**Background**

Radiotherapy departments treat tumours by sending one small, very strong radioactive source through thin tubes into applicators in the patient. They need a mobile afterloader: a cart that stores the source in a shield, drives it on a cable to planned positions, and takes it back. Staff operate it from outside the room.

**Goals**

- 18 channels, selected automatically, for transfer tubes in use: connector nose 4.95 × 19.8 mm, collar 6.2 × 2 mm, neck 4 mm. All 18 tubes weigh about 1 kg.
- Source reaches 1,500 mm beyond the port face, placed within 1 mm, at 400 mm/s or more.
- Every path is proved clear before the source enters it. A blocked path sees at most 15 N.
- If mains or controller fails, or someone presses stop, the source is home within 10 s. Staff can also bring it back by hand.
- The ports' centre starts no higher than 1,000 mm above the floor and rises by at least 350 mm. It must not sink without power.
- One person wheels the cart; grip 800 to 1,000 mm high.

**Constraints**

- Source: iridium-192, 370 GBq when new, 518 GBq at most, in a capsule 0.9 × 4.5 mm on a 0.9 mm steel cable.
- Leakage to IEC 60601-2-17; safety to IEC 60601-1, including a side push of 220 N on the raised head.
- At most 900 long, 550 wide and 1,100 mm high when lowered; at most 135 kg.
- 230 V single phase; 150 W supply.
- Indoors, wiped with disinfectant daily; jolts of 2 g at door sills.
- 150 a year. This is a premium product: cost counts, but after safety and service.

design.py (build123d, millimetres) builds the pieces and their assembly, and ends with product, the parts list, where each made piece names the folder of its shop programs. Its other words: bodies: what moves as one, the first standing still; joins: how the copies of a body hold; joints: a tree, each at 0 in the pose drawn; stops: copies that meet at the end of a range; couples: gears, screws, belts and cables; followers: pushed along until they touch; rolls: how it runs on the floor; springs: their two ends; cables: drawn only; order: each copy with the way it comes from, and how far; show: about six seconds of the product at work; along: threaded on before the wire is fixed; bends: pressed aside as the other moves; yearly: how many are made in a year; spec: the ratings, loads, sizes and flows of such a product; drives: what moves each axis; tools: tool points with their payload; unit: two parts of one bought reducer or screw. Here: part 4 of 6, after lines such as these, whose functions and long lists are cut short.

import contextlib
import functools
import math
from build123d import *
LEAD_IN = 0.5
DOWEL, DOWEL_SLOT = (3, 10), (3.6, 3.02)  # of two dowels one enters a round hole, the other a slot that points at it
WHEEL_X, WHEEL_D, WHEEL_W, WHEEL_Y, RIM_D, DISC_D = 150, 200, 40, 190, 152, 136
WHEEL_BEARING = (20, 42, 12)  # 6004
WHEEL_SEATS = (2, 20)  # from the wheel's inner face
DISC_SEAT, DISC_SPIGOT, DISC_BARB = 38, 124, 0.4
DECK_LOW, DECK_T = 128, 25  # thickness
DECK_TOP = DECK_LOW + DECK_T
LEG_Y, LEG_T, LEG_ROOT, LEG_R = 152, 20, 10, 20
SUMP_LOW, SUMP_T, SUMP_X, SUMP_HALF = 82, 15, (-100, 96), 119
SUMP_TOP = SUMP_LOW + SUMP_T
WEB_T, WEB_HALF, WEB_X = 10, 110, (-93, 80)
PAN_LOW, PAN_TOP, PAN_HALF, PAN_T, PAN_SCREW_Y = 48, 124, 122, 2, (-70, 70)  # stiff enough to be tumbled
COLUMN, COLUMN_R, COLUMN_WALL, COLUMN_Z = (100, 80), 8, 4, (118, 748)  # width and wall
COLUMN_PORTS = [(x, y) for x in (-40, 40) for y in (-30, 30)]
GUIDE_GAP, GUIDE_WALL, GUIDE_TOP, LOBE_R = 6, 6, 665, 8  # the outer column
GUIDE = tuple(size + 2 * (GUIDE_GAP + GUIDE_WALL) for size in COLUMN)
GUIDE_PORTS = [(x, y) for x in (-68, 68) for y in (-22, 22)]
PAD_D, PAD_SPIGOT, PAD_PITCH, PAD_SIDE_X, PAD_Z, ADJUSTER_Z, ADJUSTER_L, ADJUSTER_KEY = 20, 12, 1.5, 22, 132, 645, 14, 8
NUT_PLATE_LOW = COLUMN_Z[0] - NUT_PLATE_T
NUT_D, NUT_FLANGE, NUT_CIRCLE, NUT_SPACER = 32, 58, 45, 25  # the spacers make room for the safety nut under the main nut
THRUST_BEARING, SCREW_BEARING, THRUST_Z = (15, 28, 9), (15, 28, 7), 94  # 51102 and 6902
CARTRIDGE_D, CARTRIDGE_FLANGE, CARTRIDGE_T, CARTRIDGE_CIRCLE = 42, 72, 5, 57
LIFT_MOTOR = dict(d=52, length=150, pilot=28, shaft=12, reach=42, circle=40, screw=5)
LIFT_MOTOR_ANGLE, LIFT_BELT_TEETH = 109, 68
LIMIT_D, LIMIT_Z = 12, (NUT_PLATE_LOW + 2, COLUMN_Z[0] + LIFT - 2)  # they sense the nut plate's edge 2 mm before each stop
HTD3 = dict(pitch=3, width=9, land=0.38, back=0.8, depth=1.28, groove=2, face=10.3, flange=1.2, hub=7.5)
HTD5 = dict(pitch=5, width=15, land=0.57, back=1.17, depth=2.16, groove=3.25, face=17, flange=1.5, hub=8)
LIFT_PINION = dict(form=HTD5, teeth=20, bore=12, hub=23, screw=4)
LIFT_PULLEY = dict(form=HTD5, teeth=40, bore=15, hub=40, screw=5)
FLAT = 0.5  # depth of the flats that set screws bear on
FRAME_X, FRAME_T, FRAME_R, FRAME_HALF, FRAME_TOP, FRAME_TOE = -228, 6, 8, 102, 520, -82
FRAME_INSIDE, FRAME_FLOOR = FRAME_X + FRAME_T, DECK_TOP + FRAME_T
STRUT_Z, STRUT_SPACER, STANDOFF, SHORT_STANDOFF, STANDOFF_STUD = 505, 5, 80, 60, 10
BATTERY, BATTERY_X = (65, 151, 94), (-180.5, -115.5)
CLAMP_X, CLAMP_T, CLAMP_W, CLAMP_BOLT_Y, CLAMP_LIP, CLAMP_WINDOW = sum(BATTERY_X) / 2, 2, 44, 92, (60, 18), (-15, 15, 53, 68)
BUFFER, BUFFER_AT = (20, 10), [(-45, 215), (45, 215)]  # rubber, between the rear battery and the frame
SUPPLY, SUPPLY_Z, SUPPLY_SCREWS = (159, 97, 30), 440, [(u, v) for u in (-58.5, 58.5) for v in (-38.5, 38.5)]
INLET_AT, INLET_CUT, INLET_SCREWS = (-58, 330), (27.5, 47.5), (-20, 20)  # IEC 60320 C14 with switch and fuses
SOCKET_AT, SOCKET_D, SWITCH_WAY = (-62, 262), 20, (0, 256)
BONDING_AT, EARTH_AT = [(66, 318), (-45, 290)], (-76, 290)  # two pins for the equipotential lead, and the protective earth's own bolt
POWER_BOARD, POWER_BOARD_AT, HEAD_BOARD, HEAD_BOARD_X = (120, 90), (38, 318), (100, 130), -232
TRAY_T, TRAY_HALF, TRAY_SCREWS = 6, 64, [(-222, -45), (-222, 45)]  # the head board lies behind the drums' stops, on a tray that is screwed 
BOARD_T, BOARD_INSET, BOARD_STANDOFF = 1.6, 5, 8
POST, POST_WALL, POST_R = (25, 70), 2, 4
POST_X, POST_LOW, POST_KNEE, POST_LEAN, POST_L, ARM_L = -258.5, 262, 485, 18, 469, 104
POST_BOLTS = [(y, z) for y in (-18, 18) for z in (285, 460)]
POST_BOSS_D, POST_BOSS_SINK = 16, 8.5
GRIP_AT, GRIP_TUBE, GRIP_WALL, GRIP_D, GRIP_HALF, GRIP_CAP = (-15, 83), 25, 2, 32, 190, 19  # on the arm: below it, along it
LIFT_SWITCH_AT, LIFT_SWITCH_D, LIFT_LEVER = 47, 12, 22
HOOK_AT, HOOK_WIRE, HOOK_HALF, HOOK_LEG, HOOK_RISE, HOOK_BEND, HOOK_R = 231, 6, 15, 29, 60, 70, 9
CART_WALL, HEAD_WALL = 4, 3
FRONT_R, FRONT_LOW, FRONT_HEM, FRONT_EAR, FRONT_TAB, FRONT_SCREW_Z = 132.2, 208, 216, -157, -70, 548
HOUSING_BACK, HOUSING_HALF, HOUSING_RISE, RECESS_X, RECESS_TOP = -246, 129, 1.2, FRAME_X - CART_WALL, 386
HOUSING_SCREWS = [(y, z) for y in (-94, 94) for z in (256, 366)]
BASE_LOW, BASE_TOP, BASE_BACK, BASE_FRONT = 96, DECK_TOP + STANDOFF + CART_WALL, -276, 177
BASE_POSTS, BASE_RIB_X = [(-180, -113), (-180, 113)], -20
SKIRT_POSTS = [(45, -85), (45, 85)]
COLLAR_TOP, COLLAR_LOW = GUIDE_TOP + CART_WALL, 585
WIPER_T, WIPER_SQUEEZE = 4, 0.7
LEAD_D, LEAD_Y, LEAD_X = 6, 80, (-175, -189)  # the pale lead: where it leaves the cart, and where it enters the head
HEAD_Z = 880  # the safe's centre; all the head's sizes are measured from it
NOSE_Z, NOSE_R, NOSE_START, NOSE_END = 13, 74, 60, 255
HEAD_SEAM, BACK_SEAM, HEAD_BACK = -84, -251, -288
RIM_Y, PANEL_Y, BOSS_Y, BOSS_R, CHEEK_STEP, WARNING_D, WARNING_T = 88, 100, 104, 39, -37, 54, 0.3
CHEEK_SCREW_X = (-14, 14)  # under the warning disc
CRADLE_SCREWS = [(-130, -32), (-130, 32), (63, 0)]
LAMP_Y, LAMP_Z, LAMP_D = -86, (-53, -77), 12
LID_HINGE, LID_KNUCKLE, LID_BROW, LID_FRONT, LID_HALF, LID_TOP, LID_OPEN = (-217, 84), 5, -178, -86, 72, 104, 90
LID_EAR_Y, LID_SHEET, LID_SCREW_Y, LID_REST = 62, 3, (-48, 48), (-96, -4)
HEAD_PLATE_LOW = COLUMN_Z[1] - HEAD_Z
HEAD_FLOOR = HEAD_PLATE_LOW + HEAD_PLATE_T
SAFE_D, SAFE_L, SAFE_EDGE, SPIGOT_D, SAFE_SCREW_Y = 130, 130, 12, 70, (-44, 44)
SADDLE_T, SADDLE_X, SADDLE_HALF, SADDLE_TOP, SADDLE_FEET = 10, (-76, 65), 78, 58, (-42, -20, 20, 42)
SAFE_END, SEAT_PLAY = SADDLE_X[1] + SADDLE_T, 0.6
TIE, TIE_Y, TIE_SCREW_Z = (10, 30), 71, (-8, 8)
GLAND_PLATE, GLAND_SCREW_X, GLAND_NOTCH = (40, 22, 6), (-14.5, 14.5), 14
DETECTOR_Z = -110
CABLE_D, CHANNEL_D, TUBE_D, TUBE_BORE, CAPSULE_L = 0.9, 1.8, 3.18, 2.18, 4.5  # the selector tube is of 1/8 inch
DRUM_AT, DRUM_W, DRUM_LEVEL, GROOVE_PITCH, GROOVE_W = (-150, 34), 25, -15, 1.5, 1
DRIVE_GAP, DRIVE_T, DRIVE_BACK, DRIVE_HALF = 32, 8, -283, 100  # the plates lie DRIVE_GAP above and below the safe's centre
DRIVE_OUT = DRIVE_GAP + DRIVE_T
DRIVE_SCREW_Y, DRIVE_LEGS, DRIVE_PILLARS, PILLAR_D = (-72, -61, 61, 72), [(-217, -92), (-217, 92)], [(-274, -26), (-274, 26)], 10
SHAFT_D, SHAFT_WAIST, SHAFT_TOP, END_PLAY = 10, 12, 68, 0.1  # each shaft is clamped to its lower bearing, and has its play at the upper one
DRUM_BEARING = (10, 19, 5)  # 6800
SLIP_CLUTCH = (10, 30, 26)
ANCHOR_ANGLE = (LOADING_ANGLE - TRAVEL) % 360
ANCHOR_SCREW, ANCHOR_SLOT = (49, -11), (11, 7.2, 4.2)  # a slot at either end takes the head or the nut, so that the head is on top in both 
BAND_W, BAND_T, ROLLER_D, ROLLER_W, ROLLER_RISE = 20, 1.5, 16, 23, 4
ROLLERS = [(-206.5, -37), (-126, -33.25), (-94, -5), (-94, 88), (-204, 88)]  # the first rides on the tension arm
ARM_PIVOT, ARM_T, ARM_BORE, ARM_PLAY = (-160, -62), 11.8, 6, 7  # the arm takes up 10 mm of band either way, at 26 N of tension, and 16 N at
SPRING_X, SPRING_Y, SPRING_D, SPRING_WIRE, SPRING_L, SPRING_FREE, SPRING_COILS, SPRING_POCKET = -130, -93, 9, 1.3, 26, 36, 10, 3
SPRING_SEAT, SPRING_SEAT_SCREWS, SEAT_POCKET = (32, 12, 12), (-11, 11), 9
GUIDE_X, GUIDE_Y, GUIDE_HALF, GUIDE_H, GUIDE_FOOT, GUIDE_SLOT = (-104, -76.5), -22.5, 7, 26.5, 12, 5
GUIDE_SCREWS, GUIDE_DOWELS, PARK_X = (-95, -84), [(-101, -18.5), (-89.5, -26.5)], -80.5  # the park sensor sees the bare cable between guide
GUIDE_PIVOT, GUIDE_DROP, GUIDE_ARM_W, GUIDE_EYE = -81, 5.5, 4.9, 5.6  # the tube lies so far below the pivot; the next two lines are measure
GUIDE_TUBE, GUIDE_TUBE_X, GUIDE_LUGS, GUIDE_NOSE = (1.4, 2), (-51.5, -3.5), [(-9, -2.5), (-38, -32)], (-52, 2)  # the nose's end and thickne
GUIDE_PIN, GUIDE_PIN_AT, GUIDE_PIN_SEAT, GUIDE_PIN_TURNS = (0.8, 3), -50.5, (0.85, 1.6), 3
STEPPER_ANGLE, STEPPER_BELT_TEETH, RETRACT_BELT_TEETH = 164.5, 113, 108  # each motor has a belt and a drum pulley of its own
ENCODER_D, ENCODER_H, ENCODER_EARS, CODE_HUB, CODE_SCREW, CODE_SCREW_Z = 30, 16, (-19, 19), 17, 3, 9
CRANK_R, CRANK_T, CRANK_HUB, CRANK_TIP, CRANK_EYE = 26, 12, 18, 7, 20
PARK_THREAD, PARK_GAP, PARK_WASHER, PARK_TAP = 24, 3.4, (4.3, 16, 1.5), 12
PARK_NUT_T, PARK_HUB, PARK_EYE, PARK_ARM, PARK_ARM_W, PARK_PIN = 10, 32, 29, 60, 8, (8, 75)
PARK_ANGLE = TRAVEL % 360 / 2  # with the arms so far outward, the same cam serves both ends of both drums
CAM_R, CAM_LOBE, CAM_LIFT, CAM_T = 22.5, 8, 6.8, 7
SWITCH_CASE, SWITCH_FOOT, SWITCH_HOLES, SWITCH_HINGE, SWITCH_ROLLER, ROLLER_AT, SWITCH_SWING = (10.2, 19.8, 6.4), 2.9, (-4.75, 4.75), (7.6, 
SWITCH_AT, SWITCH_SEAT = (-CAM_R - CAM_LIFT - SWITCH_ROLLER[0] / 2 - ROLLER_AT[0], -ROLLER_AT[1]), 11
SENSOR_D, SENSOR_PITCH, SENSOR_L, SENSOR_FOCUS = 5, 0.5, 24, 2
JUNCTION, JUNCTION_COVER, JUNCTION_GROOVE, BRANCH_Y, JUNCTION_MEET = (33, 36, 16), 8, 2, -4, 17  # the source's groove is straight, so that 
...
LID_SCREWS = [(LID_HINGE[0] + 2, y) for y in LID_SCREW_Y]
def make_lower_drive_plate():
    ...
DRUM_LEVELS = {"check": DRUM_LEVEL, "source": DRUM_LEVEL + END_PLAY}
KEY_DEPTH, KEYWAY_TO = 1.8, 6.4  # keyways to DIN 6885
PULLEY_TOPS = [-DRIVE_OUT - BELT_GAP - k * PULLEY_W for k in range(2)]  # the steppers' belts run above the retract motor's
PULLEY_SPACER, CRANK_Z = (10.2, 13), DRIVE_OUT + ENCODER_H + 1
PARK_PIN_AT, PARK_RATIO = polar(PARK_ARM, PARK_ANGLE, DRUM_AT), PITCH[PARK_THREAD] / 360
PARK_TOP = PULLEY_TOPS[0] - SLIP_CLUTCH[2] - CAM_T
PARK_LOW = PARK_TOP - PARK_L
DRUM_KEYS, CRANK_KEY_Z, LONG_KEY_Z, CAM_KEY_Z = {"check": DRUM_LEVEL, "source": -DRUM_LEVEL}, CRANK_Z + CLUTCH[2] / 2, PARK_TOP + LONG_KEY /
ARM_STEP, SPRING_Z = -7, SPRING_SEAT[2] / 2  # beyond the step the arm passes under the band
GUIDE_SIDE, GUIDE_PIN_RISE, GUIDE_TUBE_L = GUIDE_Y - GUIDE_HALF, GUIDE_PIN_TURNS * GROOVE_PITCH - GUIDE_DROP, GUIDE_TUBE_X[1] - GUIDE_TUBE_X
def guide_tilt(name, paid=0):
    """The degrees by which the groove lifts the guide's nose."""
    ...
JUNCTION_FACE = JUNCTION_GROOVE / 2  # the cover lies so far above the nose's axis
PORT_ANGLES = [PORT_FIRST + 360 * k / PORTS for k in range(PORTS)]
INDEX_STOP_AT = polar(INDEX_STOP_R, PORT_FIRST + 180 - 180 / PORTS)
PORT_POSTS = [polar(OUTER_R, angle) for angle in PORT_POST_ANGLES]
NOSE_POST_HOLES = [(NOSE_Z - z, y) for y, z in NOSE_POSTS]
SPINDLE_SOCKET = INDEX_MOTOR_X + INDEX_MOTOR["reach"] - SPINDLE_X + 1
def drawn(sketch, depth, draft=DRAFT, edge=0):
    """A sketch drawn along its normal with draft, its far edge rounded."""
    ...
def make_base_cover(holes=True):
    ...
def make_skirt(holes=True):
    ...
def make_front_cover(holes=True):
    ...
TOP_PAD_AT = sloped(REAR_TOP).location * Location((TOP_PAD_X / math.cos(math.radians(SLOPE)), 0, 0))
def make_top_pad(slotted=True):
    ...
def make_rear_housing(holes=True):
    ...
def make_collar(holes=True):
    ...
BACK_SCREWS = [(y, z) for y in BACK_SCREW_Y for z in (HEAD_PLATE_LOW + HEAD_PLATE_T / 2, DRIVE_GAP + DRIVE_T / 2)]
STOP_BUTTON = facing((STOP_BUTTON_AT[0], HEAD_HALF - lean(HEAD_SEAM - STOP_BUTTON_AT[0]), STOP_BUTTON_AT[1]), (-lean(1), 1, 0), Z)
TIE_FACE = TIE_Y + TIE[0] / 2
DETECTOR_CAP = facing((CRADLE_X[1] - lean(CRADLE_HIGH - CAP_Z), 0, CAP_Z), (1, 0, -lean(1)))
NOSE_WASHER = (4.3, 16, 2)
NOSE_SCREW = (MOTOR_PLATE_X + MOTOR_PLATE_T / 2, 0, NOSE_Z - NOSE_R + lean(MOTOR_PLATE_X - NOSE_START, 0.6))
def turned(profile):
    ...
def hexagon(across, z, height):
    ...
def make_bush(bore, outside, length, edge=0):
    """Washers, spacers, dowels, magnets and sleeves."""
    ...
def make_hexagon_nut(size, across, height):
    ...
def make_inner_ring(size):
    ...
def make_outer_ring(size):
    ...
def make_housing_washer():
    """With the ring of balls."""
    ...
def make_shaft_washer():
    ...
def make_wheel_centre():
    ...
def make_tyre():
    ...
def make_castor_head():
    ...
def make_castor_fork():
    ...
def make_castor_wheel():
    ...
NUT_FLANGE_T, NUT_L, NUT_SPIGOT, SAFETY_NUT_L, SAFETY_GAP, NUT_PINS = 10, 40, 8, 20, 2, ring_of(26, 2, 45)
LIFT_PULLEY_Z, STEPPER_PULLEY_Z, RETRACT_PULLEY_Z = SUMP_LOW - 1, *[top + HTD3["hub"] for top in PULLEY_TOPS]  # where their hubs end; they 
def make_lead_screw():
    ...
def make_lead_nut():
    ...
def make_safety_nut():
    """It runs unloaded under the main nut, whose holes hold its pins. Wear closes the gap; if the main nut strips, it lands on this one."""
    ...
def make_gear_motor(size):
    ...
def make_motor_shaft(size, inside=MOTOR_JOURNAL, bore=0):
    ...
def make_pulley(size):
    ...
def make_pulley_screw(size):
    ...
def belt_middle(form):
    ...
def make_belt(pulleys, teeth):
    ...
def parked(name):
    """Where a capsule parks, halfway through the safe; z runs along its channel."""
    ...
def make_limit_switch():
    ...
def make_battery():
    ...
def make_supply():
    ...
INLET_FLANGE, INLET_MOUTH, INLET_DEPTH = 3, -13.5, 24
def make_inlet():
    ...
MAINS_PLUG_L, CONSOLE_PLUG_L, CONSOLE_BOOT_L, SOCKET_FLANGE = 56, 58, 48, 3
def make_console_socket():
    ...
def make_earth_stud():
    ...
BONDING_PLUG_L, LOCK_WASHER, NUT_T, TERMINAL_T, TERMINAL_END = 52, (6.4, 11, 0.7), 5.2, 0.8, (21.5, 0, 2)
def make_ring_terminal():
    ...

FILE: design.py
def make_buffer():
    with BuildPart() as buffer:
        Cone(0.42 * BUFFER[0], BUFFER[0] / 2, BUFFER[1], align=DOWN)
    return buffer.part


def make_lift_switch():
    with BuildPart() as switch:
        add(turned([(0, -17), (10, -17), (10, -8), (LIFT_SWITCH_D, -8), (LIFT_SWITCH_D, 0), (18, 0), (18, 2, 1), (0, 2)]))
        add(turned([(0, 2), (9, 2), (9, 7, -LEAD_IN), (3.5, 7), (5.5, LIFT_LEVER, 2), (0, LIFT_LEVER)]))
    return switch.part


def make_tube_plug():
    u, v, wall = POST[0] / 2, POST[1] / 2, POST_WALL - 0.04
    with BuildPart() as plug:
        add(drawn(oblong(-u, u, -v, v, POST_R), 3, edge=1.5))
        extrude(oblong(wall - u, u - wall, wall - v, v - wall, POST_R - wall), -8)
    return plug.part


def make_stop_button():
    with BuildPart() as button:
        add(turned([(0, -9.5), (16, -9.5), (16, 0), (20, 0), (20, 5, 1), (13, 5), (13, 13), (30, 13, 1.5), (30, 27, 7), (0, 27)]))
    return button.part


def make_stop_contacts():
    """With the fixing ring."""
    with BuildPart() as contacts:
        add(turned([(0, -16), (20, -16), (20, -HEAD_WALL), (16, -HEAD_WALL), (16, -10.5), (0, -10.5)]))
        with Locations((0, 0, -16)):
            Box(17.6, 17.8, 12, align=DOWN)
    return contacts.part


LAMP_L = 20


def make_lamp():
    with BuildPart() as lamp:
        add(turned([(0, -LAMP_L), (9, -LAMP_L), (9, -12), (LAMP_D, -12), (LAMP_D, 0), (15, 0), (15, 3), (11, 3), (11, 8, 4), (0, 8)]))
    return lamp.part


def make_lamp_nut():
    with BuildPart() as nut:
        add(hexagon(14, -HEAD_WALL, -2.5))
        drilled([(0, 0, 0)], Z, LAMP_D, 10)
    return nut.part


def make_cable_bush():
    with BuildPart() as bush:
        add(turned([(8, -FRAME_T - 2.5), (9.4, -FRAME_T - 2.5), (10.6, -FRAME_T), (9.9, -FRAME_T), (9.9, 0), (12.5, 0), (12.5, 1.5), (8, 1.5)]))
        with PolarLocations(0, 2, angular_range=180):
            Box(12, 1.5, FRAME_T + 3, align=DOWN, mode=Mode.SUBTRACT)
    return bush.part


LEAD_TIE_X, LEAD_TIE_DROP = -165, 8.8


def make_cable_tie():
    """Round the strut and the head's lead."""
    with BuildPart() as tie:
        extrude(pear(7, 4.2, LEAD_TIE_DROP), 3.6)
        extrude(pear(5.78, LEAD_D / 2, LEAD_TIE_DROP), 3.6, mode=Mode.SUBTRACT)
        with Locations((8.5, 0, 1.8)):
            Box(4.5, 6, 6)
    return tie.part


def make_gland():
    with BuildPart() as gland:
        add(turned([(LEAD_D, -8), (12, -8), (12, 5.5), (16.8, 5.5), (16.8, 22, 3), (LEAD_D, 22)]))
        add(hexagon(15, 0, 3.5))
        drilled([(0, 0, 22)], Z, LEAD_D + 0.5, 30)
    return gland.part


# ---------------------------------------------------------------- where each copy goes, in the order of assembly

# Set screws, shoulder screws, roller studs, ball plungers, castor stems and the ring sensor go in with thread lock, which is not listed as a join
# For service the head is raised, by hand if need be: collar and front cover slide up the column, and the rear housing lifts off batteries and fuses; the head's rear and middle covers and its board come off backward
# The cart carries the sign "do not push or lean" of IEC 60601-1, and is wheeled with its head lowered; the printing is left off
PLACES, BODIES, JOINS, BENCHES = {}, {"frame": []}, [], [[]]
HEAD = Location((0, 0, HEAD_Z))
INDEXER = HEAD * Location((0, 0, NOSE_Z), (0, 90, 0))
TURNED_OVER = Rot(180, 0, 0)
SCREW_KINDS = {"Cap screw": "ISO4762", "Button screw": "ISO7380", "Countersunk screw": "ISO10642", "Set screw": "ISO4026"}


def copy_at(piece, place, body):
    PLACES.setdefault(piece, []).append(place)
    BODIES.setdefault(body, []).append(f"{piece}-{len(PLACES[piece])}")
    return BODIES[body][-1]


def named(piece, body, k=0):
    """A piece's copy in that body."""
    return [name for name in BODIES[body] if name.rsplit("-", 1)[0] == piece][k]


def step(names, way, travel, **more):
    BENCHES[-1].append({"put": names, **({"from": [round(v, 4) for v in way], "travel": travel} if way else {}), **more})


def put(piece, place, way=None, travel=30, body="frame", join=None, **more):
    """One copy, and the way that it comes from. join: (the other copy, how)."""
    name = copy_at(piece, place, body)
    step([name], way, travel, **more)
    if join:
        JOINS.append([name, *join])
    return name


def unit(parts, place, way, travel):
    """The parts (piece, body) of one bought unit, which go in together."""
    names = [copy_at(piece, place, body) for piece, body in parts]
    step(names, way, travel)
    return names


def axis_of(place, sign=1):
    return tuple(Plane(place).z_dir * sign)


def each(piece, places, travel, body="frame", sign=1, join=None):
    """Copies that go in along their own axes."""
    names = [copy_at(piece, place, body) for place in places]
    for way in dict.fromkeys(tuple(round(v, 4) for v in axis_of(place, sign)) for place in places):
        step([name for name, place in zip(names, places) if math.dist(axis_of(place, sign), way) < 0.01], way, travel)
    JOINS.extend([name, *join] for name in names if join)
    return names


def screws(size, length, points, way, body="frame", frame=Location(), kind="Cap screw"):
    """points: where the heads bear; way: where the heads look."""
    return each(f"{kind} M{size}x{length}", [frame * facing(point, way) for point in points], length + 5, body)


def buttons(size, length, points, way, body="frame", frame=Location()):
    return screws(size, length, points, way, body, frame, "Button screw")


def standoffs(size, length, points, way, body="frame", frame=Location()):
    return each(f"Standoff M{size}x{length}", [frame * facing(point, way) for point in points], 15, body)


def bearing(number, place, way, outer_body, inner_body, travel=20):
    return unit([(f"Bearing {number} outer ring", outer_body), (f"Bearing {number} inner ring", inner_body)], place, way, travel)


def pulley(name, centre, z, angle, body, frame=Location()):
    return unit([(name, body), (f"{name} screw", body)], frame * Location((*centre, z), (0, 0, angle)) * TURNED_OVER, BELOW, 35)[0]


@contextlib.contextmanager
def aside(group, way, travel, **more):
    """What is built on the bench, and then goes in as one."""
    BENCHES.append([])
    yield
    steps = BENCHES.pop()
    BENCHES[0].append({"group": group, "steps": steps})
    step([f"@{group}"], way, travel, **more)


def fit_chassis():
    deck = put("Deck", Pos(0, 0, DECK_LOW))
    webs = [put("Web", Plane.YZ.offset(x).location * Pos(0, (SUMP_TOP + DECK_LOW) / 2), BELOW, join=(deck, "weld")) for x in WEB_X]
    sump = put("Sump plate", Pos(0, 0, SUMP_LOW), BELOW)
    JOINS.extend([sump, web, "weld"] for web in webs)
    for offset in (LEG_Y, -LEG_Y - LEG_T):
        put("Leg", Plane.XZ.offset(offset).location * Pos(WHEEL_X, WHEEL_D / 2), BELOW, join=(deck, "weld"))
    for side, name, at in ((-1, "right", CASTORS[0]), (1, "left", CASTORS[1])):
        unit([("Castor head", "frame"), ("Castor fork", f"{name} fork"), ("Castor wheel", f"{name} castor")], Pos(*at, DECK_LOW), BELOW, 35)
        out, body = (0, side, 0), f"{name} wheel"
        axle, wheel = [facing((WHEEL_X, side * y, WHEEL_D / 2), out) for y in (LEG_Y + LEG_T, WHEEL_Y)]
        put("Stub axle", axle, out)
        with aside(body, out, 45):
            centre, _ = unit([("Wheel centre", body), ("Tyre", body)], wheel, None, 0)
            JOINS.append([bearing(6004, wheel * Pos(0, 0, WHEEL_SEATS[0]), (0, -side, 0), body, "frame")[0], centre, "press"])
            put("Axle spacer", wheel * Pos(0, 0, WHEEL_SEATS[0] + WHEEL_BEARING[2]), out, 35)
            JOINS.append([bearing(6004, wheel * Pos(0, 0, WHEEL_SEATS[1]), out, body, "frame", 30)[0], centre, "press"])
        for end in (axle * Pos(0, 0, -LEG_T) * TURNED_OVER, wheel * Pos(0, 0, WHEEL_SEATS[1] + WHEEL_BEARING[2])):
            each("Axle washer", [end], 12)
            buttons(8, 16, [(0, 0, 2)], Z, frame=end)
        put("Wheel disc", wheel * Pos(0, 0, DISC_SEAT), out, 15, body, (centre, "snap"))


def fit_lift():
    cartridge = put("Bearing cartridge", Pos(0, 0, SUMP_LOW), Z, 90)
    screws(5, 16, at_z(CARTRIDGE_SCREWS, SUMP_TOP + CARTRIDGE_T), Z)
    JOINS.append([bearing(6902, Pos(0, 0, SUMP_LOW), BELOW, "frame", "lift screw")[0], cartridge, "press"])
    put("Thrust bearing race", Pos(0, 0, THRUST_Z), Z, 70)
    with aside("lift", Z, 120):
        nut = Pos(0, 0, COLUMN_Z[0] + NUT_SPACER)
        step([copy_at("Lead screw", Location(), "lift screw"), copy_at("Lead nut", nut, "head"), copy_at("Safety nut", nut, "head")], None, 0)
        put("Thrust bearing washer", Pos(0, 0, THRUST_Z), BELOW, 60, "lift screw")  # the bearing comes apart: its shaft washer is pressed up to the screw's collar on the bench, so no force goes through the balls
        each("Nut spacer", [Pos(*at, COLUMN_Z[0]) for at in ring_of(NUT_CIRCLE, 4)], 10, "head", -1)
        put("Nut plate", Pos(0, 0, NUT_PLATE_LOW), BELOW, 75, "head")
        screws(6, 45, at_z(ring_of(NUT_CIRCLE, 4), NUT_FLANGE_T), Z, "head", nut)
        column = put("Inner column", Pos(0, 0, COLUMN_Z[0]), Z, 500, "head")
        screws(8, 30, at_z(COLUMN_PORTS, NUT_PLATE_LOW), BELOW, "head")
        each("Slide pad", [facing(*at) for at in round_column(COLUMN, PAD_Z)], 10, "head", join=(column, "press"))
    JOINS.extend([name, "Lead screw-1", "press"] for name in ("Thrust bearing washer-1", "Bearing 6902 inner ring-1"))  # on a k6 journal, drawn at the nominal size
    put("Outer column", Pos(0, 0, SUMP_TOP), Z, 670)
    screws(6, 35, at_z(GUIDE_PORTS, SUMP_LOW), BELOW)
    each("Adjusting pad", [facing(*at) * Pos(0, 0, 0.05) for at in round_column(COLUMN, ADJUSTER_Z)], 20)
    screws(3, 8, at_z(PAD_LOCKS, ADJUSTER_Z + PAD_D / 2 + 8), Z, kind="Set screw")
    for point, way in STOPS:
        screws(6, 10, [point], way)
    each("Limit switch", [facing((0, GUIDE_WALL - GUIDE[1] / 2, z), RIGHT) for z in LIMIT_Z], 12)
    angles = meshing(LIFT_LOOP, LIFT_BELT_TEETH)[3]
    motor = Location((*LIFT_MOTOR_AT, SUMP_TOP))
    step([copy_at("Lift motor", motor * TURNED_OVER, "frame"), copy_at("Lift motor shaft", motor * Rot(0, 0, angles[1]) * TURNED_OVER, "lift rotor")], Z, 110)
    screws(5, 20, at_z(LIFT_MOTOR_SCREWS, SUMP_LOW), BELOW)
    pulley("Lift pulley", (0, 0), LIFT_PULLEY_Z, angles[0], "lift screw")
    pulley("Lift pinion", LIFT_MOTOR_AT, LIFT_PULLEY_Z, angles[1], "lift rotor")
    put("Lift belt", Pos(0, 0, LIFT_PULLEY_Z - belt_middle(HTD5)), in_place="wound")  # it goes on together with its pulleys
    put("Pan", Pos(0, 0, PAN_LOW), path=[(0, 0, 0.5 - PAN_LOW), (PAN_X[1] - PAN_X[0] + 10, 0, 0)])
    for x, way in zip(PAN_X, (BACK, X)):
        buttons(4, 10, [(x, y, SUMP_LOW + SUMP_T / 2) for y in PAN_SCREW_Y], way)


def board(name, size, place, body):
    """place: on the face that its standoffs stand on."""
    standoffs(3, BOARD_STANDOFF, at_z(board_holes(size), 0), Z, body, place)
    put(name, place * Pos(0, 0, BOARD_STANDOFF), axis_of(place), 20, body)
    screws(3, 6, at_z(board_holes(size), BOARD_STANDOFF + BOARD_T), Z, body, place)


on_frame = lambda at: facing((FRAME_X, *at), BACK, RIGHT)
INLET, SOCKET = on_frame(INLET_AT), on_frame(SOCKET_AT)
POWER_BOARD_SEAT, SUPPLY_SEAT = facing((FRAME_INSIDE, *POWER_BOARD_AT), X), facing((FRAME_INSIDE, 0, SUPPLY_Z), X)
HEAD_BOARD_SEAT = HEAD * Pos(HEAD_BOARD_X, 0, HEAD_FLOOR + TRAY_T)
POST_FRAME = Location((POST_X, 0, POST_KNEE), (0, -POST_LEAN, 0))
ARM_FRAME = POST_FRAME * Location((0, 0, POST_L), (0, -90, 0))
HOOK_FRAME = POST_FRAME * facing((POST_WALL - POST[0] / 2, 0, HOOK_AT), BACK, Z)
LIFT_SWITCH = ARM_FRAME * facing((POST[0] / 2, 0, LIFT_SWITCH_AT), X)
BONDING_PINS, EARTH_SEAT = [on_frame(at) for at in BONDING_AT], facing((FRAME_INSIDE, *EARTH_AT), X)
EARTH_STACK = LOCK_WASHER[2] + TERMINAL_T + NUT_T
EARTH_TERMINALS = [EARTH_SEAT * Location((0, 0, LOCK_WASHER[2] + k * EARTH_STACK), (0, 0, 90 * k)) for k in range(2)]  # the inlet's wire lies lowest, under a nut of its own


def fit_earth():
    """The frame's plating is taken off under the washers."""
    each("Lock washer", [on_frame(EARTH_AT)], 8)
    screws(6, 25, [(0, 0, LOCK_WASHER[2])], Z, frame=on_frame(EARTH_AT))
    for terminal in EARTH_TERMINALS:
        each("Lock washer", [terminal * Pos(0, 0, -LOCK_WASHER[2])], 22)
        each("Ring terminal", [terminal], 22)
        each("Earth nut", [terminal * Pos(0, 0, TERMINAL_T)], 22)


def fit_batteries():
    """With the head raised, collar and front cover slide up the column and the rear housing lifts off. Then the batteries lift over the base cover's rim and leave to the side."""
    rim, side = BASE_TOP + 4 - FRAME_FLOOR, (0, -260, 0)
    put("Battery", Pos(BATTERY_X[0], 0, FRAME_FLOOR), path=[(BATTERY[0], 0, 0), (0, 0, rim), side])
    put("Battery", Pos(BATTERY_X[1], 0, FRAME_FLOOR), path=[(0, 0, rim), side])
    with aside("battery clamp", None, 0, path=[(0, 0, BATTERY[2] + 8), side]):
        clamp = put("Battery clamp", Pos(CLAMP_X, 0, FRAME_FLOOR))
        pads = [*[place for k in (-1, 1) for place in (facing((0, k * 30, 0), BELOW), facing((0, k * CLAMP_SIDE, -10), (0, -k, 0)))], facing((CLAMP_END, 0, -10), BACK)]
        each("Battery pad", [Pos(CLAMP_X, 0, FRAME_FLOOR + CLAMP_H) * place for place in pads], 10, join=(clamp, "glue"))
    screws(6, 16, at_z(CLAMP_SCREWS, FRAME_FLOOR + CLAMP_T), Z)


def fit_cart():
    each("Strut spacer", [facing((-GUIDE[0] / 2, 0, STRUT_Z), BACK)], 8)  # the strut steadies the rear frame; its stud stays inside the column's wall
    standoffs(6, STANDOFF - STRUT_SPACER, [(-GUIDE[0] / 2 - STRUT_SPACER, 0, STRUT_Z)], BACK)
    strut = standoffs(6, STANDOFF, [(FRAME_INSIDE + STANDOFF, 0, STRUT_Z)], BACK)[0]
    put("Cable tie", facing((LEAD_TIE_X, 0, STRUT_Z), X, Z), join=(strut, "tie"), in_place="tied")
    with aside("rear frame", BACK, 180):
        frame = put("Rear frame", Location())
        each("Buffer", [facing((FRAME_INSIDE, *at), BACK) for at in BUFFER_AT], 12, sign=-1, join=(frame, "glue"))
        board("Power board", POWER_BOARD, POWER_BOARD_SEAT, "frame")
    screws(8, 20, at_z(FRAME_BOLTS, FRAME_FLOOR), Z)
    standoffs(6, STANDOFF, at_z(BASE_POSTS + SKIRT_POSTS, DECK_TOP), Z)
    put("Base cover", Location(), Z, 680)
    put("Skirt", Location(), Z, 640)
    each("Cover washer", [Pos(*at, BASE_TOP) for at in BASE_POSTS + SKIRT_POSTS], 8)
    buttons(6, 16, at_z(BASE_POSTS + SKIRT_POSTS, BASE_TOP + 1.6), Z)
    each("Cable bush", [on_frame(SWITCH_WAY)], 12, join=("Rear frame-1", "snap"))
    screws(6, 16, [(FRAME_X, 0, STRUT_Z)], BACK)
    fit_earth()
    put("Mains inlet", INLET, BACK, 40)
    screws(3, 8, [(x, 0, INLET_FLANGE) for x in INLET_SCREWS], Z, frame=INLET, kind="Countersunk screw")
    put("Console socket", SOCKET, BACK, 25)
    each("Earth stud", BONDING_PINS, 12)
    put("Power supply", SUPPLY_SEAT, Y, 190)
    screws(3, 10, at_x(SUPPLY_HOLES, FRAME_X), BACK)
    fit_batteries()
    standoffs(6, SHORT_STANDOFF, [(GUIDE[0] / 2, 0, FRONT_SCREW_Z)], X)
    with aside("housing", Z, 300):
        housing = put("Rear housing", Location())
        put("Top pad", TOP_PAD_AT, axis_of(TOP_PAD_AT), 10, join=(housing, "glue"))
    buttons(4, 10, at_x(HOUSING_SCREWS, RECESS_X), BACK)
    put("Front cover", Location(), Z, 560)
    seat = facing((FRONT_R - lean(FRONT_SCREW_Z - 6 - FRONT_LOW), 0, FRONT_SCREW_Z), X)
    each("Front washer", [seat], 8)
    buttons(6, 12, [(0, 0, 1.6)], Z, frame=seat)
    with aside("collar", Z, 170):
        collar = put("Collar", Location())
        put("Wiper", Pos(0, 0, GUIDE_TOP - WIPER_T), BELOW, 90, join=(collar, "glue"))
    screws(6, 16, at_z(GUIDE_PORTS, COLLAR_TOP), Z, kind="Countersunk screw")


def fit_handle():
    with aside("handle", BACK, 40):
        foot = put("Post foot", Pos(POST_X, 0, POST_LOW))
        each("Post boss", [on_frame(at) for at in POST_BOLTS], 50, join=(foot, "weld"))
        post = put("Post", POST_FRAME, Z, join=(foot, "weld"))
        arm = put("Handle arm", ARM_FRAME, axis_of(ARM_FRAME), join=(post, "weld"))
        grip = ARM_FRAME * facing((GRIP_AT[0], 0, GRIP_AT[1]), Y)
        tube = put("Grip tube", grip, Y, 240, join=(arm, "weld"))
        put("Cable hook", HOOK_FRAME, axis_of(HOOK_FRAME), 10, join=(post, "weld"))
        ends = [grip * turn for turn in (Location(), TURNED_OVER)]
        each("Grip", [end * Pos(0, 0, GRIP_HALF - GRIP_L) for end in ends], GRIP_L + 5, join=(tube, "press"))
        each("Grip cap", [end * Pos(0, 0, GRIP_HALF) for end in ends], 20, join=(tube, "glue"))
        each("Lift switch", [LIFT_SWITCH], 20)
        each("Tube plug", [ARM_FRAME * Pos(0, 0, ARM_L)], 12, join=(arm, "press"))
    screws(6, 40, at_x(POST_BOLTS, FRAME_X - POST_BOSS_L + POST_BOSS_SINK), BACK)
    each("Mains plug", [INLET], 22, join=("Mains inlet-1", "press"))  # it is only plugged in, and held by its contacts
    unit([("Console plug", "frame"), ("Console plug boot", "frame")], SOCKET * Pos(0, 0, SOCKET_FLANGE), BACK, 15)
    for k, pin in enumerate(BONDING_PINS, 1):  # the equipotential lead is stowed with its far end on the second pin
        each("Bonding plug", [pin], 22, join=(f"Earth stud-{k}", "press"))


DRIVES = {"check": HEAD, "source": HEAD * TURNED_OVER}
SHAFTS = {"check": DRUM_AT, "source": over(DRUM_AT)}
PARK_SENSOR = facing((PARK_X, GUIDE_Y - GUIDE_SLOT / 2 - 0.2, DRUM_LEVEL), RIGHT)
GUIDE_PIVOTS = {name: frame * Pos(GUIDE_PIVOT, GUIDE_Y, DRUM_LEVEL + GUIDE_DROP) * Plane.XZ.location for name, frame in DRIVES.items()}
GUIDE_ARMS = {name: pivot * Rot(0, 0, -guide_tilt(name)) for name, pivot in GUIDE_PIVOTS.items()}
DRUMS = {name: frame * Pos(*DRUM_AT, DRUM_LEVELS[name] - DRUM_W / 2) for name, frame in DRIVES.items()}
# The drums pay out in opposite senses: the check's nut parks under the upper cam, the source's over the lower one
PARK_NUTS = {name: HEAD * Pos(*SHAFTS[name], z) * TURNED_OVER * Rot(0, 0, 180 + angle) for name, z, angle in (("check", PARK_TOP - PARK_GAP, -PARK_ANGLE), ("source", PARK_LOW + PARK_GAP + PARK_NUT_T, PARK_ANGLE))}

KNOBS = {name: HEAD * Pos(*at, CRANK_Z) * Pos(-CRANK_R, 0, CRANK_T) for name, at in SHAFTS.items()}
PARK_SWITCH, SOURCE_LOCK = PARK_NUTS["source"] * Pos(*SWITCH_AT, PARK_NUT_T), HEAD * Pos(*over(LOCK_AT), DRIVE_OUT)
SPRING_SEATED = (SPRING_X, SPRING_Y, SPRING_Z - DRIVE_GAP)


def fit_drive_plate(name, piece):
    """One drive's rollers, tension arm and guide block, on the plate that carries them."""
    frame, floor = DRIVES[name], -DRIVE_GAP
    up, right = axis_of(frame), axis_of(frame * facing((0, 0, 0), RIGHT))
    plate = put(piece, frame * Pos(0, 0, -DRIVE_OUT), body="head")
    for at, shaft in ((DRUM_AT, name), (over(DRUM_AT), next(other for other in DRIVES if other != name))):
        JOINS.append([bearing(6800, frame * Pos(*at, floor - DRUM_BEARING[2]), up, "head", f"{shaft} drum", 10)[0], plate, "press"])
    put("Tension arm", frame * Pos(*ARM_PIVOT, floor), up, 10, f"{name} arm")
    each("Arm pivot", [frame * Pos(*ARM_PIVOT, floor)], 26, "head")
    put("Tension spring", frame * facing(SPRING_SEATED, Y), right, 8, "head")
    put("Spring seat", frame * Pos(*SEAT_AT, floor), right, SEAT_POCKET + 3, "head")
    screws(4, 20, at_z(SEAT_SCREWS, floor + SPRING_SEAT[2]), Z, "head", frame)
    each("Roller spacer", [frame * Pos(*at, floor) for at in ROLLERS[1:]], 10, "head")
    for k, at in enumerate(ROLLERS):
        unit([("Roller stud", "head" if k else f"{name} arm"), ("Roller", f"{name} roller {k + 1}")], frame * Pos(*at, floor + ROLLER_RISE), up, 18)
    each("Dowel", [frame * Pos(*at, floor - DOWEL[1] / 2) for at in GUIDE_DOWELS], 12, "head", join=(plate, "press"))
    with aside(f"{name} guide block", up, 35):
        put("Guide block", frame * Pos(0, 0, floor), body="head")
        each("Optical sensor", [frame * PARK_SENSOR], 8, "head")
        each("Sensor nut", [frame * facing((PARK_X, GUIDE_SIDE, DRUM_LEVEL), RIGHT)], 22, "head")
    screws(4, 16, at_z(GUIDE_BOLTS, -DRIVE_OUT), BELOW, "head", frame)


SHAFT_PIECES = {"check": "Check shaft", "source": "Drum shaft"}


def shaft_key(piece, name, z):
    put(piece, HEAD * Pos(*SHAFTS[name], z) * Pos(SHAFT_D / 2 - KEY_DEPTH, 0), X, 6, f"{name} drum")


def fit_drum(name):
    body, drum = f"{name} drum", DRUMS[name]
    anchor = drum * Rot(0, 0, ANCHOR_ANGLE)
    ends = [anchor * facing((*ANCHOR_SCREW, z), way) for z, way in ((DRUM_W - ANCHOR_SLOT[2], Z), (ANCHOR_SLOT[2], BELOW))]
    lower, upper = sorted(ends, key=lambda end: end.position.Z)
    with aside(body, Z, 130):
        put(SHAFT_PIECES[name], HEAD * Pos(*SHAFTS[name]), body=body)
        shaft_key("Key", name, DRUM_KEYS[name])
        put("Drum", drum, axis_of(drum, -1), 115, body)
        put("Anchor clamp", anchor, axis_of(drum, -1), 12, body)
        screws(4, 20, [(0, 0, 0)], Z, body, upper)
        each("Anchor nut", [lower], 8, body)


def fit_guide(name):
    """The arm slides in from the front, and its pin enters the groove on a tangent."""
    body, arm = f"{name} guide", GUIDE_ARMS[name]
    with aside(body, X, 60):
        beam = put("Guide arm", arm, body=body)
        each("Guide tube", [arm * facing((GUIDE_TUBE_X[0], -GUIDE_DROP, 0), X)], GUIDE_TUBE_L + 5, body, join=(beam, "glue"))
        each("Guide pin", [arm * facing((GUIDE_PIN_AT, GUIDE_PIN_RISE, GUIDE_PIN_SEAT[1] - GUIDE_NOSE[1] / 2), BELOW)], 5, body, join=(beam, "glue"))
    each("Guide pivot", [GUIDE_PIVOTS[name] * Pos(0, 0, -GUIDE_HALF)], 16, "head", join=(named("Guide block", "head", list(DRIVES).index(name)), "press"))


def fit_crank(name):
    body, top = f"{name} crank", HEAD * Pos(*SHAFTS[name], DRIVE_OUT)
    shaft, seat = named(SHAFT_PIECES[name], f"{name} drum"), HEAD * Pos(*SHAFTS[name], CRANK_Z)
    unit([("Encoder", "head"), ("Code wheel", f"{name} drum"), ("Code wheel screw", f"{name} drum")], top, Z, 36)
    screws(3, 10, [(0, y, 3) for y in ENCODER_EARS], Z, "head", top)
    shaft_key("Short key", name, CRANK_KEY_Z)
    with aside(body, Z, 20):
        crank = put(f"{name.title()} crank", seat, body=body)
        ring, race = unit([("Clutch outer ring", body), ("Clutch race", f"{name} drum")], seat, BELOW, 12)
        unit([("Crank pin", body), ("Crank knob", f"{name} knob")], KNOBS[name], Z, 12)
        screws(4, 18, [(-CRANK_R, 0, 0)], BELOW, body, seat)
    JOINS.extend([[ring, crank, "press"], [race, shaft, "press"]])


def fit_drum_pulleys(name):
    """The source's slip clutch carries two pulleys, the check's one. Each lies the same way up as its drum."""
    body, at = f"{name} pulleys", HEAD * Pos(*SHAFTS[name])
    put("Pulley spacer", at * Pos(0, 0, PULLEY_TOPS[0]), BELOW, 80, f"{name} drum")
    shaft_key("Long key", name, LONG_KEY_Z)
    with aside(body, BELOW, 75):
        _, sleeve = unit([("Slip clutch hub", f"{name} drum"), ("Slip clutch sleeve", body)], at * Pos(0, 0, PULLEY_TOPS[0] - SLIP_CLUTCH[2] / 2) * Rot(*DRIVES[name].orientation), None, 0)
        for z in (STEPPER_PULLEY_Z, RETRACT_PULLEY_Z)[:2 if name == "source" else 1]:
            put("Drum pulley", at * Pos(0, 0, z) * TURNED_OVER, BELOW, 30, body, (sleeve, "press"))


def fit_stops(name):
    body, at, nut = f"{name} drum", HEAD * Pos(*SHAFTS[name]), f"{name} park nut"
    foot = at * facing((0, 0, PARK_LOW - CAM_T), BELOW)
    put("Park pin", HEAD * Pos(*(PARK_PIN_AT if name == "check" else over(PARK_PIN_AT)), -DRIVE_GAP - PARK_PIN[1]), BELOW, 15, "head", ("Lower drive plate-1", "press"))
    put("Park cam", at * Pos(0, 0, PARK_TOP + CAM_T) * TURNED_OVER, BELOW, 50, body)
    with aside(f"{name} stops", BELOW, 45):
        put("Park screw", at * Pos(0, 0, PARK_LOW), body=body)
        eye = put("Park nut", PARK_NUTS[name], BELOW, 35, nut)
        each("Park buffer", [PARK_NUTS[name] * Pos(-PARK_ARM, 0)], 12, nut, join=(eye, "glue"))
        if name == "source":
            unit([("Park switch", nut), ("Park switch lever", "switch lever")], PARK_SWITCH, BELOW, 12)
            screws(2, 12, [(0, y, SWITCH_CASE[2]) for y in SWITCH_HOLES], Z, nut, PARK_SWITCH)
    shaft_key("Cam key", name, CAM_KEY_Z)
    put("Park cam", at * Pos(0, 0, PARK_LOW - CAM_T), BELOW, 15, body)
    each("Park washer", [foot], 8, body)
    buttons(4, 12, [(0, 0, PARK_WASHER[2])], Z, body, foot)


BELTS = {"source": (SOURCE_LOOP, STEPPER_BELT_TEETH, STEPPER_PULLEY_Z), "check": (CHECK_LOOP, STEPPER_BELT_TEETH, STEPPER_PULLEY_Z), "retract": (RETRACT_LOOP, RETRACT_BELT_TEETH, RETRACT_PULLEY_Z)}


def fit_motor(name, piece):
    (loop, teeth, z), body = BELTS[name], f"{name} rotor"
    at, angle = loop[1][0], meshing(loop, teeth)[3][1]
    seat = HEAD * Pos(*at, -DRIVE_GAP)
    parts = [copy_at(piece, seat * TURNED_OVER, "head"), copy_at(f"{piece} shaft", seat * Rot(0, 0, angle) * TURNED_OVER, body)]
    if piece == "Stepper":  # its pulley's hub lies inside the plate, and is fitted first
        with aside(f"{name} stepper", Z, 40):
            step(parts, None, 0)
            pulley("Motor pulley", at, z, angle, body, HEAD)
    else:
        step(parts, Z, 40)
        each("Motor washer", [HEAD * facing(seat, BELOW) for seat in at_z(RETRACT_SCREWS, -DRIVE_OUT)], 8, "head")
        screws(3, 14, at_z(RETRACT_SCREWS, -DRIVE_OUT - 0.5), BELOW, "head", HEAD)
        pulley("Motor pulley", at, z, angle, body, HEAD)


def fit_drives():
    fit_drive_plate("check", "Lower drive plate")
    for name, piece in (("source", "Stepper"), ("check", "Stepper"), ("retract", "Retract motor")):
        fit_motor(name, piece)
    screws(4, 12, at_z(STEPPER_SCREWS, 5 - DRIVE_GAP), Z, "head", HEAD)
    each("Drive pillar", [HEAD * Pos(*at, -DRIVE_GAP) for at in DRIVE_PILLARS], 10, "head")
    screws(5, 16, at_z(DRIVE_PILLARS, -DRIVE_OUT), BELOW, "head", HEAD)
    for name in DRIVES:
        fit_drum(name)
    with aside("upper plate", Z, 75):
        fit_drive_plate("source", "Upper drive plate")
    screws(5, 16, at_z(DRIVE_PILLARS, DRIVE_OUT), Z, "head", HEAD)
    JOINS.extend([named("Bearing 6800 inner ring", f"{name} drum", k), f"{shaft}-1", "press"] for name, shaft in SHAFT_PIECES.items() for k in range(2))  # a light push fit, drawn at the nominal size
    for name in DRIVES:
        put("Band", DRIVES[name] * Pos(0, 0, DRUM_LEVEL), body="head", in_place="wound")  # a new band is drawn in open, taped to the old one, and spliced at the side of the head; no plate or shaft comes out
        fit_guide(name)
        fit_crank(name)
        fit_drum_pulleys(name)
    for name, (_, _, z) in BELTS.items():
        put(f"{name.title()} belt", HEAD * Pos(0, 0, z - belt_middle(HTD3)), body="head", in_place="wound")  # they go on together with their pulleys
    for name in DRIVES:
        fit_stops(name)
    unit([("Lock body", "head"), ("Lock plunger", "lock plunger")], SOURCE_LOCK, Z, 15)
    standoffs(6, STANDOFF, at_z(DRIVE_LEGS, -DRIVE_OUT), BELOW, "head", HEAD)
    standoffs(6, SHORT_STANDOFF, at_z([LID_REST], DRIVE_OUT), Z, "head", HEAD)
    put("Lid bracket", HEAD * Pos(LID_HINGE[0], 0, DRIVE_OUT), Z, 10, "head")
    screws(4, 10, at_z(LID_SCREWS, DRIVE_OUT + LID_SHEET), Z, "head", HEAD)


def fit_head_frame():
    with aside("head frame", Z, 40):
        put("Head plate", HEAD * Pos(0, 0, HEAD_PLATE_LOW), body="head")
        with aside("gland", Z, 12):
            put("Gland plate", HEAD * Pos(*LEAD_PORT, HEAD_FLOOR), body="head")
            each("Gland", [HEAD * Pos(*LEAD_PORT, HEAD_FLOOR + GLAND_PLATE[2])], 12, "head")
        screws(4, 12, at_z(GLAND_SCREWS, HEAD_FLOOR + GLAND_PLATE[2]), Z, "head", HEAD)
        put("Rear saddle", HEAD * Pos(SADDLE_X[0], 0, 0), Z, 10, "head")
        for side in (-1, 1):
            put("Tie bar", HEAD * facing((0, side * TIE_Y, 0), (0, side, 0)), X, 10, "head")
        screws(5, 20, at_x(TIE_SCREWS, SADDLE_X[0]), BACK, "head", HEAD)
        with aside("drives", None, 0, path=[(-7, 0, 0), (0, 0, 130)]):
            fit_drives()
        screws(4, 18, at_x(DRIVE_SCREWS, TIE_X[0]), X, "head", HEAD)
        buttons(6, 20, at_z(DRIVE_LEGS, HEAD_PLATE_LOW), BELOW, "head", HEAD)
        with aside("head board", BACK, 110):
            put("Board tray", HEAD_BOARD_SEAT * Pos(0, 0, -TRAY_T), body="head")
            board("Head board", HEAD_BOARD, HEAD_BOARD_SEAT, "head")
        buttons(4, 20, at_z(TRAY_SCREWS, HEAD_PLATE_LOW), BELOW, "head", HEAD)
        put("Front saddle", HEAD * Pos(SADDLE_X[1], 0, 0), X, 20, "head")
        screws(5, 20, at_x(TIE_SCREWS, SAFE_END), X, "head", HEAD)
        screws(5, 25, at_z(SADDLE_SCREWS, HEAD_PLATE_LOW), BELOW, "head", HEAD)
        each("Radiation detector", [HEAD * facing((SAFE_END, 0, DETECTOR_Z), X)], 12, "head")
        cradle = put("Cradle", HEAD, BELOW, 110, "head")
        screws(4, 12, at_z(CRADLE_SCREWS, HEAD_PLATE_LOW - HEAD_WALL), BELOW, "head", HEAD)
        each("Detector cap", [HEAD * DETECTOR_CAP], 8, "head", join=(cradle, "glue"))
    screws(8, 30, at_z(COLUMN_PORTS, HEAD_FLOOR), Z, "head", HEAD)
    put("Safe", HEAD, Z, 130, "head")
    screws(8, 20, [(SAFE_END, y, 0) for y in SAFE_SCREW_Y], X, "head", HEAD)


JUNCTION_AT = HEAD * Pos(SAFE_END, 0, NOSE_Z)
SELECTING = INDEXER * Rot(0, 0, PORT_FIRST)
PORT_FACE = PORT_PLATE_X + PORT_PLATE_T
HOME_SEAT = JUNCTION_AT * Pos(HOME_AT, 0, JUNCTION_FACE + JUNCTION_COVER)
RECEIVER_SEAT = JUNCTION_AT * facing((HOME_AT, 0, JUNCTION_FACE - JUNCTION[2]), BELOW)
HOME_EMITTER, HOME_RECEIVER = HOME_SEAT * Pos(0, 0, 0.5 - HOME_THREAD), RECEIVER_SEAT * Pos(0, 0, 0.5 - RECEIVER_THREAD)
TUBE_SENSOR_TIP = PORT_PLATE_X + SIGHT_Z + TUBE_SENSOR_EYE
TUBE_SENSOR = SELECTING * facing((SIGHT_R, 0, TUBE_SENSOR_TIP), BELOW)
RING_SENSOR = INDEXER * facing((*polar(OUTER_R, RING_SENSOR_ANGLE), PORT_FACE - SENSOR_FOCUS), BELOW)


def fit_indexer():
    with aside("junction", X, 12):
        junction = put("Junction", JUNCTION_AT, body="head")
        each("Dowel", [JUNCTION_AT * facing(at, BACK) for at in at_x(JUNCTION_DOWELS, DOWEL[1] / 2)], 12, "head", join=(junction, "press"))
        each("Outlet bush", [JUNCTION_AT * facing((OUTLET_X, 0, 0), X)], 12, "head", join=(junction, "press"))
        each("Beam receiver", [HOME_RECEIVER], 15, "head")
        each("Sensor nut", [RECEIVER_SEAT], 18, "head")
    buttons(4, 40, at_x(JUNCTION_BOLTS, JUNCTION[0] - JUNCTION_SINK[1]), X, "head", JUNCTION_AT)
    put("Junction cover", JUNCTION_AT * Pos(0, 0, JUNCTION_FACE), Z, 60, "head")
    screws(3, 12, at_z(JUNCTION_SCREWS, JUNCTION_FACE + JUNCTION_COVER), Z, "head", JUNCTION_AT)
    each("Beam emitter", [HOME_EMITTER], 12, "head")
    each("Sensor nut", [HOME_SEAT], 22, "head")
    standoffs(6, STANDOFF, at_x(NOSE_POSTS, SAFE_END), X, "head", HEAD)
    face = MOTOR_PLATE_X + MOTOR_PLATE_T
    with aside("index motor", X, 60):
        plate = put("Motor plate", INDEXER * Pos(0, 0, MOTOR_PLATE_X), body="head")
        each("Index stop pin", [INDEXER * Pos(*INDEX_STOP_AT, MOTOR_PLATE_X)], 14, "head", join=(plate, "press"))
        step([copy_at("Index motor", INDEXER * Pos(0, 0, INDEX_MOTOR_X), "head"), copy_at("Index motor shaft", SELECTING * Location((0, 0, INDEX_MOTOR_X), (0, 0, 180)), "selector")], BACK, 25)
        screws(3, 8, at_z(square_of(INDEX_MOTOR["holes"]), face), Z, "head", INDEXER)
    screws(6, 20, at_z(NOSE_POST_HOLES, face), Z, "head", INDEXER)
    with aside("selector", X, 75):
        spindle = put("Selector spindle", SELECTING * Pos(0, 0, SPINDLE_X), body="selector")
        each("Index dog", [SELECTING * facing((INDEX_MOTOR["shaft"] / 2 + 0.5, 0, SPINDLE_X + SPINDLE_SOCKET / 2), X)], 10, "selector", join=(spindle, "press"))
        tube = put("Selector tube", SELECTING * Pos(0, 0, S_START), X, 135, "selector")
        with aside("selector disc", X, 30):
            disc = put("Selector disc", SELECTING * Pos(0, 0, SELECTOR_X), body="selector", join=(tube, "glue"))
            each("Tube sensor", [TUBE_SENSOR], 28, "selector")
            each("Sensor nut", [TUBE_SENSOR * Pos(0, 0, TUBE_SENSOR_TIP - SELECTOR_X)], 12, "selector")
        screws(3, 10, at_z(SPINDLE_SCREWS, SELECTOR_X + SELECTOR_T - 3.5), Z, "selector", SELECTING)
        each("Journal pin", [SELECTING * Pos(0, 0, SPINDLE_X + SPINDLE_L)], 12, "selector", join=(disc, "press"))
    screws(4, 6, [(FLAT - INDEX_MOTOR["shaft"] / 2 - 6, 0, SPINDLE_X + SPINDLE_SOCKET / 2)], BACK, "selector", SELECTING, "Set screw")
    standoffs(6, STANDOFF, at_z(PORT_POSTS, face), Z, "head", INDEXER)
    with aside("port plate", X, 20):
        plate = put("Port plate", INDEXER * Pos(0, 0, PORT_PLATE_X), body="head")
        each("Port insert", [INDEXER * Pos(*polar(PORT_R, angle), PORT_PLATE_X) for angle in PORT_ANGLES], 12, "head", -1, (plate, "press"))
        each("Ball plunger", [INDEXER * Rot(0, 0, angle) * facing((PORT_R + PORT_SOCKET / 2 + 0.05, 0, PORT_PLATE_X + DETENT_Z), BACK) for angle in PORT_ANGLES], 20, "head", -1)
        each("Needle bearing", [INDEXER * Pos(0, 0, PORT_PLATE_X + 0.3)], 12, "head", -1, (plate, "press"))
        each("Ring stop pin", [INDEXER * Pos(*polar(OUTER_R, RING_PIN_ANGLE), PORT_FACE - 8)], 12, "head", join=(plate, "press"))
        each("Optical sensor", [RING_SENSOR], 26, "head", -1, (plate, "glue"))  # set with thread lock, as its bore has no room for a nut
    screws(6, 20, at_z(PORT_POSTS, PORT_PLATE_X + 10), Z, "head", INDEXER)
    each("Lock ring", [INDEXER * Pos(0, 0, PORT_FACE)], 22, "lock ring")
    each("Wave washer", [INDEXER * Pos(0, 0, PORT_FACE + RING_FACE)], 5, "head")
    each("Ring pivot", [INDEXER * Pos(0, 0, PORT_FACE)], 18, "head")


LAMPS = [HEAD * facing((HEAD_BACK, LAMP_Y, z), BACK) for z in LAMP_Z]


def fit_head_covers():
    with aside("lid", Z, 45):
        lid = put("Lid", HEAD, body="lid")
        put("Lid magnet", HEAD * Pos(*LID_REST, DRIVE_OUT + SHORT_STANDOFF), BELOW, 25, "lid", (lid, "glue"))
    each("Hinge pin", [HEAD * facing((LID_HINGE[0], side * (LID_HALF - 16), LID_HINGE[1]), (0, side, 0)) for side in (-1, 1)], 20, "lid", join=(lid, "glue"))
    with aside("middle cover", BACK, 220):
        put("Middle cover", HEAD, body="head")
        each("Stop button", [HEAD * STOP_BUTTON], 14, "head")
        each("Stop contacts", [HEAD * STOP_BUTTON], 10, "head", -1)
    with aside("rear cover", BACK, 40):
        put("Rear cover", HEAD, body="head")
        each("Lamp", LAMPS, 24, "head")
        each("Lamp nut", LAMPS, 40, "head", -1)
    screws(4, 16, at_x(BACK_SCREWS, BACK_SEAM - HEAD_WALL), BACK, "head", HEAD)
    put("Nose sleeve", HEAD, X, 230, "head")
    each("Nose washer", [HEAD * facing(NOSE_SCREW, BELOW)], 8, "head")
    buttons(4, 12, [(0, 0, NOSE_WASHER[2])], Z, "head", HEAD * facing(NOSE_SCREW, BELOW))
    for side, piece in ((-1, "Right shell"), (1, "Left shell")):
        out = (0, side, 0)
        shell = put(piece, HEAD, out, 120, "head")
        screws(4, 12, [(x, side * (TIE_FACE + HEAD_WALL), 0) for x in CHEEK_SCREW_X], out, "head", HEAD)
        put("Warning disc", HEAD * facing((0, side * BOSS_Y, 0), out), out, 10, "head", (shell, "glue"))  # it seals the screws of the safe's shell


def load_cables():
    """With its drum at the far stop, a cable's tail is pushed in from a port until it bottoms in the anchor, which is then tightened from under the lid; the drum winds the capsule in.
    The source stays in its pot meanwhile. The check cable's tail is laid into its branch of the junction by hand, with the nose sleeve and the junction's cover off."""
    for piece, name in (("Dummy capsule", "check"), ("Source capsule", "source")):
        put(piece, HEAD * parked(name) * Pos(0, 0, -CAPSULE_L / 2), body="head", in_place="threaded")


for fit in (fit_chassis, fit_lift, fit_cart, fit_head_frame, fit_indexer, fit_head_covers, fit_handle, load_cables):
    fit()


def copies(piece, shape):
    return [place * shape for place in PLACES[piece]]


if __name__ == "__main__":
    assembly = Compound(children=[
        *copies("Deck", make_deck()),  # Deck
        *copies("Web", make_web()),  # Web
        *copies("Sump plate", make_sump_plate()),  # Sump plate
        *copies("Leg", make_leg()),  # Leg
        *copies("Castor head", make_castor_head()),  # Castor head
        *copies("Castor fork", make_castor_fork()),  # Castor fork
        *copies("Castor wheel", make_castor_wheel()),  # Castor wheel
        *copies("Stub axle", make_stub_axle()),  # Stub axle
        *copies("Wheel centre", make_wheel_centre()),  # Wheel centre
        *copies("Tyre", make_tyre()),  # Tyre
        *copies("Bearing 6004 outer ring", make_outer_ring(WHEEL_BEARING)),  # Bearing 6004 outer ring
        *copies("Bearing 6004 inner ring", make_inner_ring(WHEEL_BEARING)),  # Bearing 6004 inner ring
        *copies("Axle spacer", make_axle_spacer()),  # Axle spacer
        *copies("Axle washer", make_bush(8.4, 24, 2)),  # Axle washer
        *copies("Wheel disc", make_wheel_disc()),  # Wheel disc
        *copies("Bearing cartridge", make_bearing_cartridge()),  # Bearing cartridge
        *copies("Bearing 6902 outer ring", make_outer_ring(SCREW_BEARING)),  # Bearing 6902 outer ring
        *copies("Bearing 6902 inner ring", make_inner_ring(SCREW_BEARING)),  # Bearing 6902 inner ring
        *copies("Thrust bearing race", make_housing_washer()),  # Thrust bearing race
        *copies("Thrust bearing washer", make_shaft_washer()),  # Thrust bearing washer
        *copies("Lead screw", make_lead_screw()),  # Lead screw
        *copies("Lead nut", make_lead_nut()),  # Lead nut
        *copies("Safety nut", make_safety_nut()),  # Safety nut
        *copies("Nut spacer", make_bush(6.4, 10, NUT_SPACER)),  # Nut spacer
        *copies("Nut plate", make_nut_plate()),  # Nut plate
        *copies("Inner column", make_inner_column()),  # Inner column
        *copies("Slide pad", make_slide_pad()),  # Slide pad
        *copies("Outer column", make_outer_column()),  # Outer column
        *copies("Adjusting pad", make_adjusting_pad()),  # Adjusting pad
        *copies("Limit switch", make_limit_switch()),  # Limit switch
        *copies("Lift motor", make_gear_motor(LIFT_MOTOR)),  # Lift motor
        *copies("Lift motor shaft", make_motor_shaft(LIFT_MOTOR)),  # Lift motor shaft
        *copies("Lift pulley", make_pulley(LIFT_PULLEY)),  # Lift pulley
        *copies("Lift pulley screw", make_pulley_screw(LIFT_PULLEY)),  # Lift pulley screw
        *copies("Lift pinion", make_pulley(LIFT_PINION)),  # Lift pinion
        *copies("Lift pinion screw", make_pulley_screw(LIFT_PINION)),  # Lift pinion screw
        *copies("Lift belt", make_belt(LIFT_LOOP, LIFT_BELT_TEETH)),  # Lift belt
        *copies("Pan", make_pan()),  # Pan
        *copies("Strut spacer", make_bush(6.4, 12, STRUT_SPACER)),  # Strut spacer
        *copies("Cable tie", make_cable_tie()),  # Cable tie
        *copies("Rear frame", make_rear_frame()),  # Rear frame
        *copies("Lock washer", make_bush(*LOCK_WASHER)),  # Lock washer
        *copies("Ring terminal", make_ring_terminal()),  # Ring terminal
        *copies("Earth nut", make_hexagon_nut(6, 10, NUT_T)),  # Earth nut
        *copies("Buffer", make_buffer()),  # Buffer
        *copies("Earth stud", make_earth_stud()),  # Earth stud
        *copies("Power board", make_power_board()),  # Power board
        *copies("Battery clamp", make_battery_clamp()),  # Battery clamp
        *copies("Battery pad", make_battery_pad()),  # Battery pad

        *copies("Battery", make_battery()),  # Battery
        *copies("Base cover", make_base_cover()),  # Base cover
        *copies("Skirt", make_skirt()),  # Skirt
        *copies("Cover washer", make_bush(6.4, 18, 1.6)),  # Cover washer
        *copies("Cable bush", make_cable_bush()),  # Cable bush
        *copies("Mains inlet", make_inlet()),  # Mains inlet
        *copies("Console socket", make_console_socket()),  # Console socket
        *copies("Power supply", make_supply()),  # Power supply
        *copies("Rear housing", make_rear_housing()),  # Rear housing
        *copies("Top pad", make_top_pad()),  # Top pad
        *copies("Front cover", make_front_cover()),  # Front cover
        *copies("Front washer", make_bush(6.4, 12, 1.6)),  # Front washer
        *copies("Collar", make_collar()),  # Collar
        *copies("Wiper", make_wiper()),  # Wiper
        *copies("Head plate", make_head_plate()),  # Head plate
        *copies("Head board", make_head_board()),  # Head board
        *copies("Board tray", make_board_tray()),  # Board tray
        *copies("Gland plate", make_gland_plate()),  # Gland plate
        *copies("Gland", make_gland()),  # Gland
        *copies("Rear saddle", make_rear_saddle()),  # Rear saddle
        *copies("Tie bar", make_tie_bar()),  # Tie bar
        *copies("Lower drive plate", make_lower_drive_plate()),  # Lower drive plate
        *copies("Bearing 6800 outer ring", make_outer_ring(DRUM_BEARING)),  # Bearing 6800 outer ring
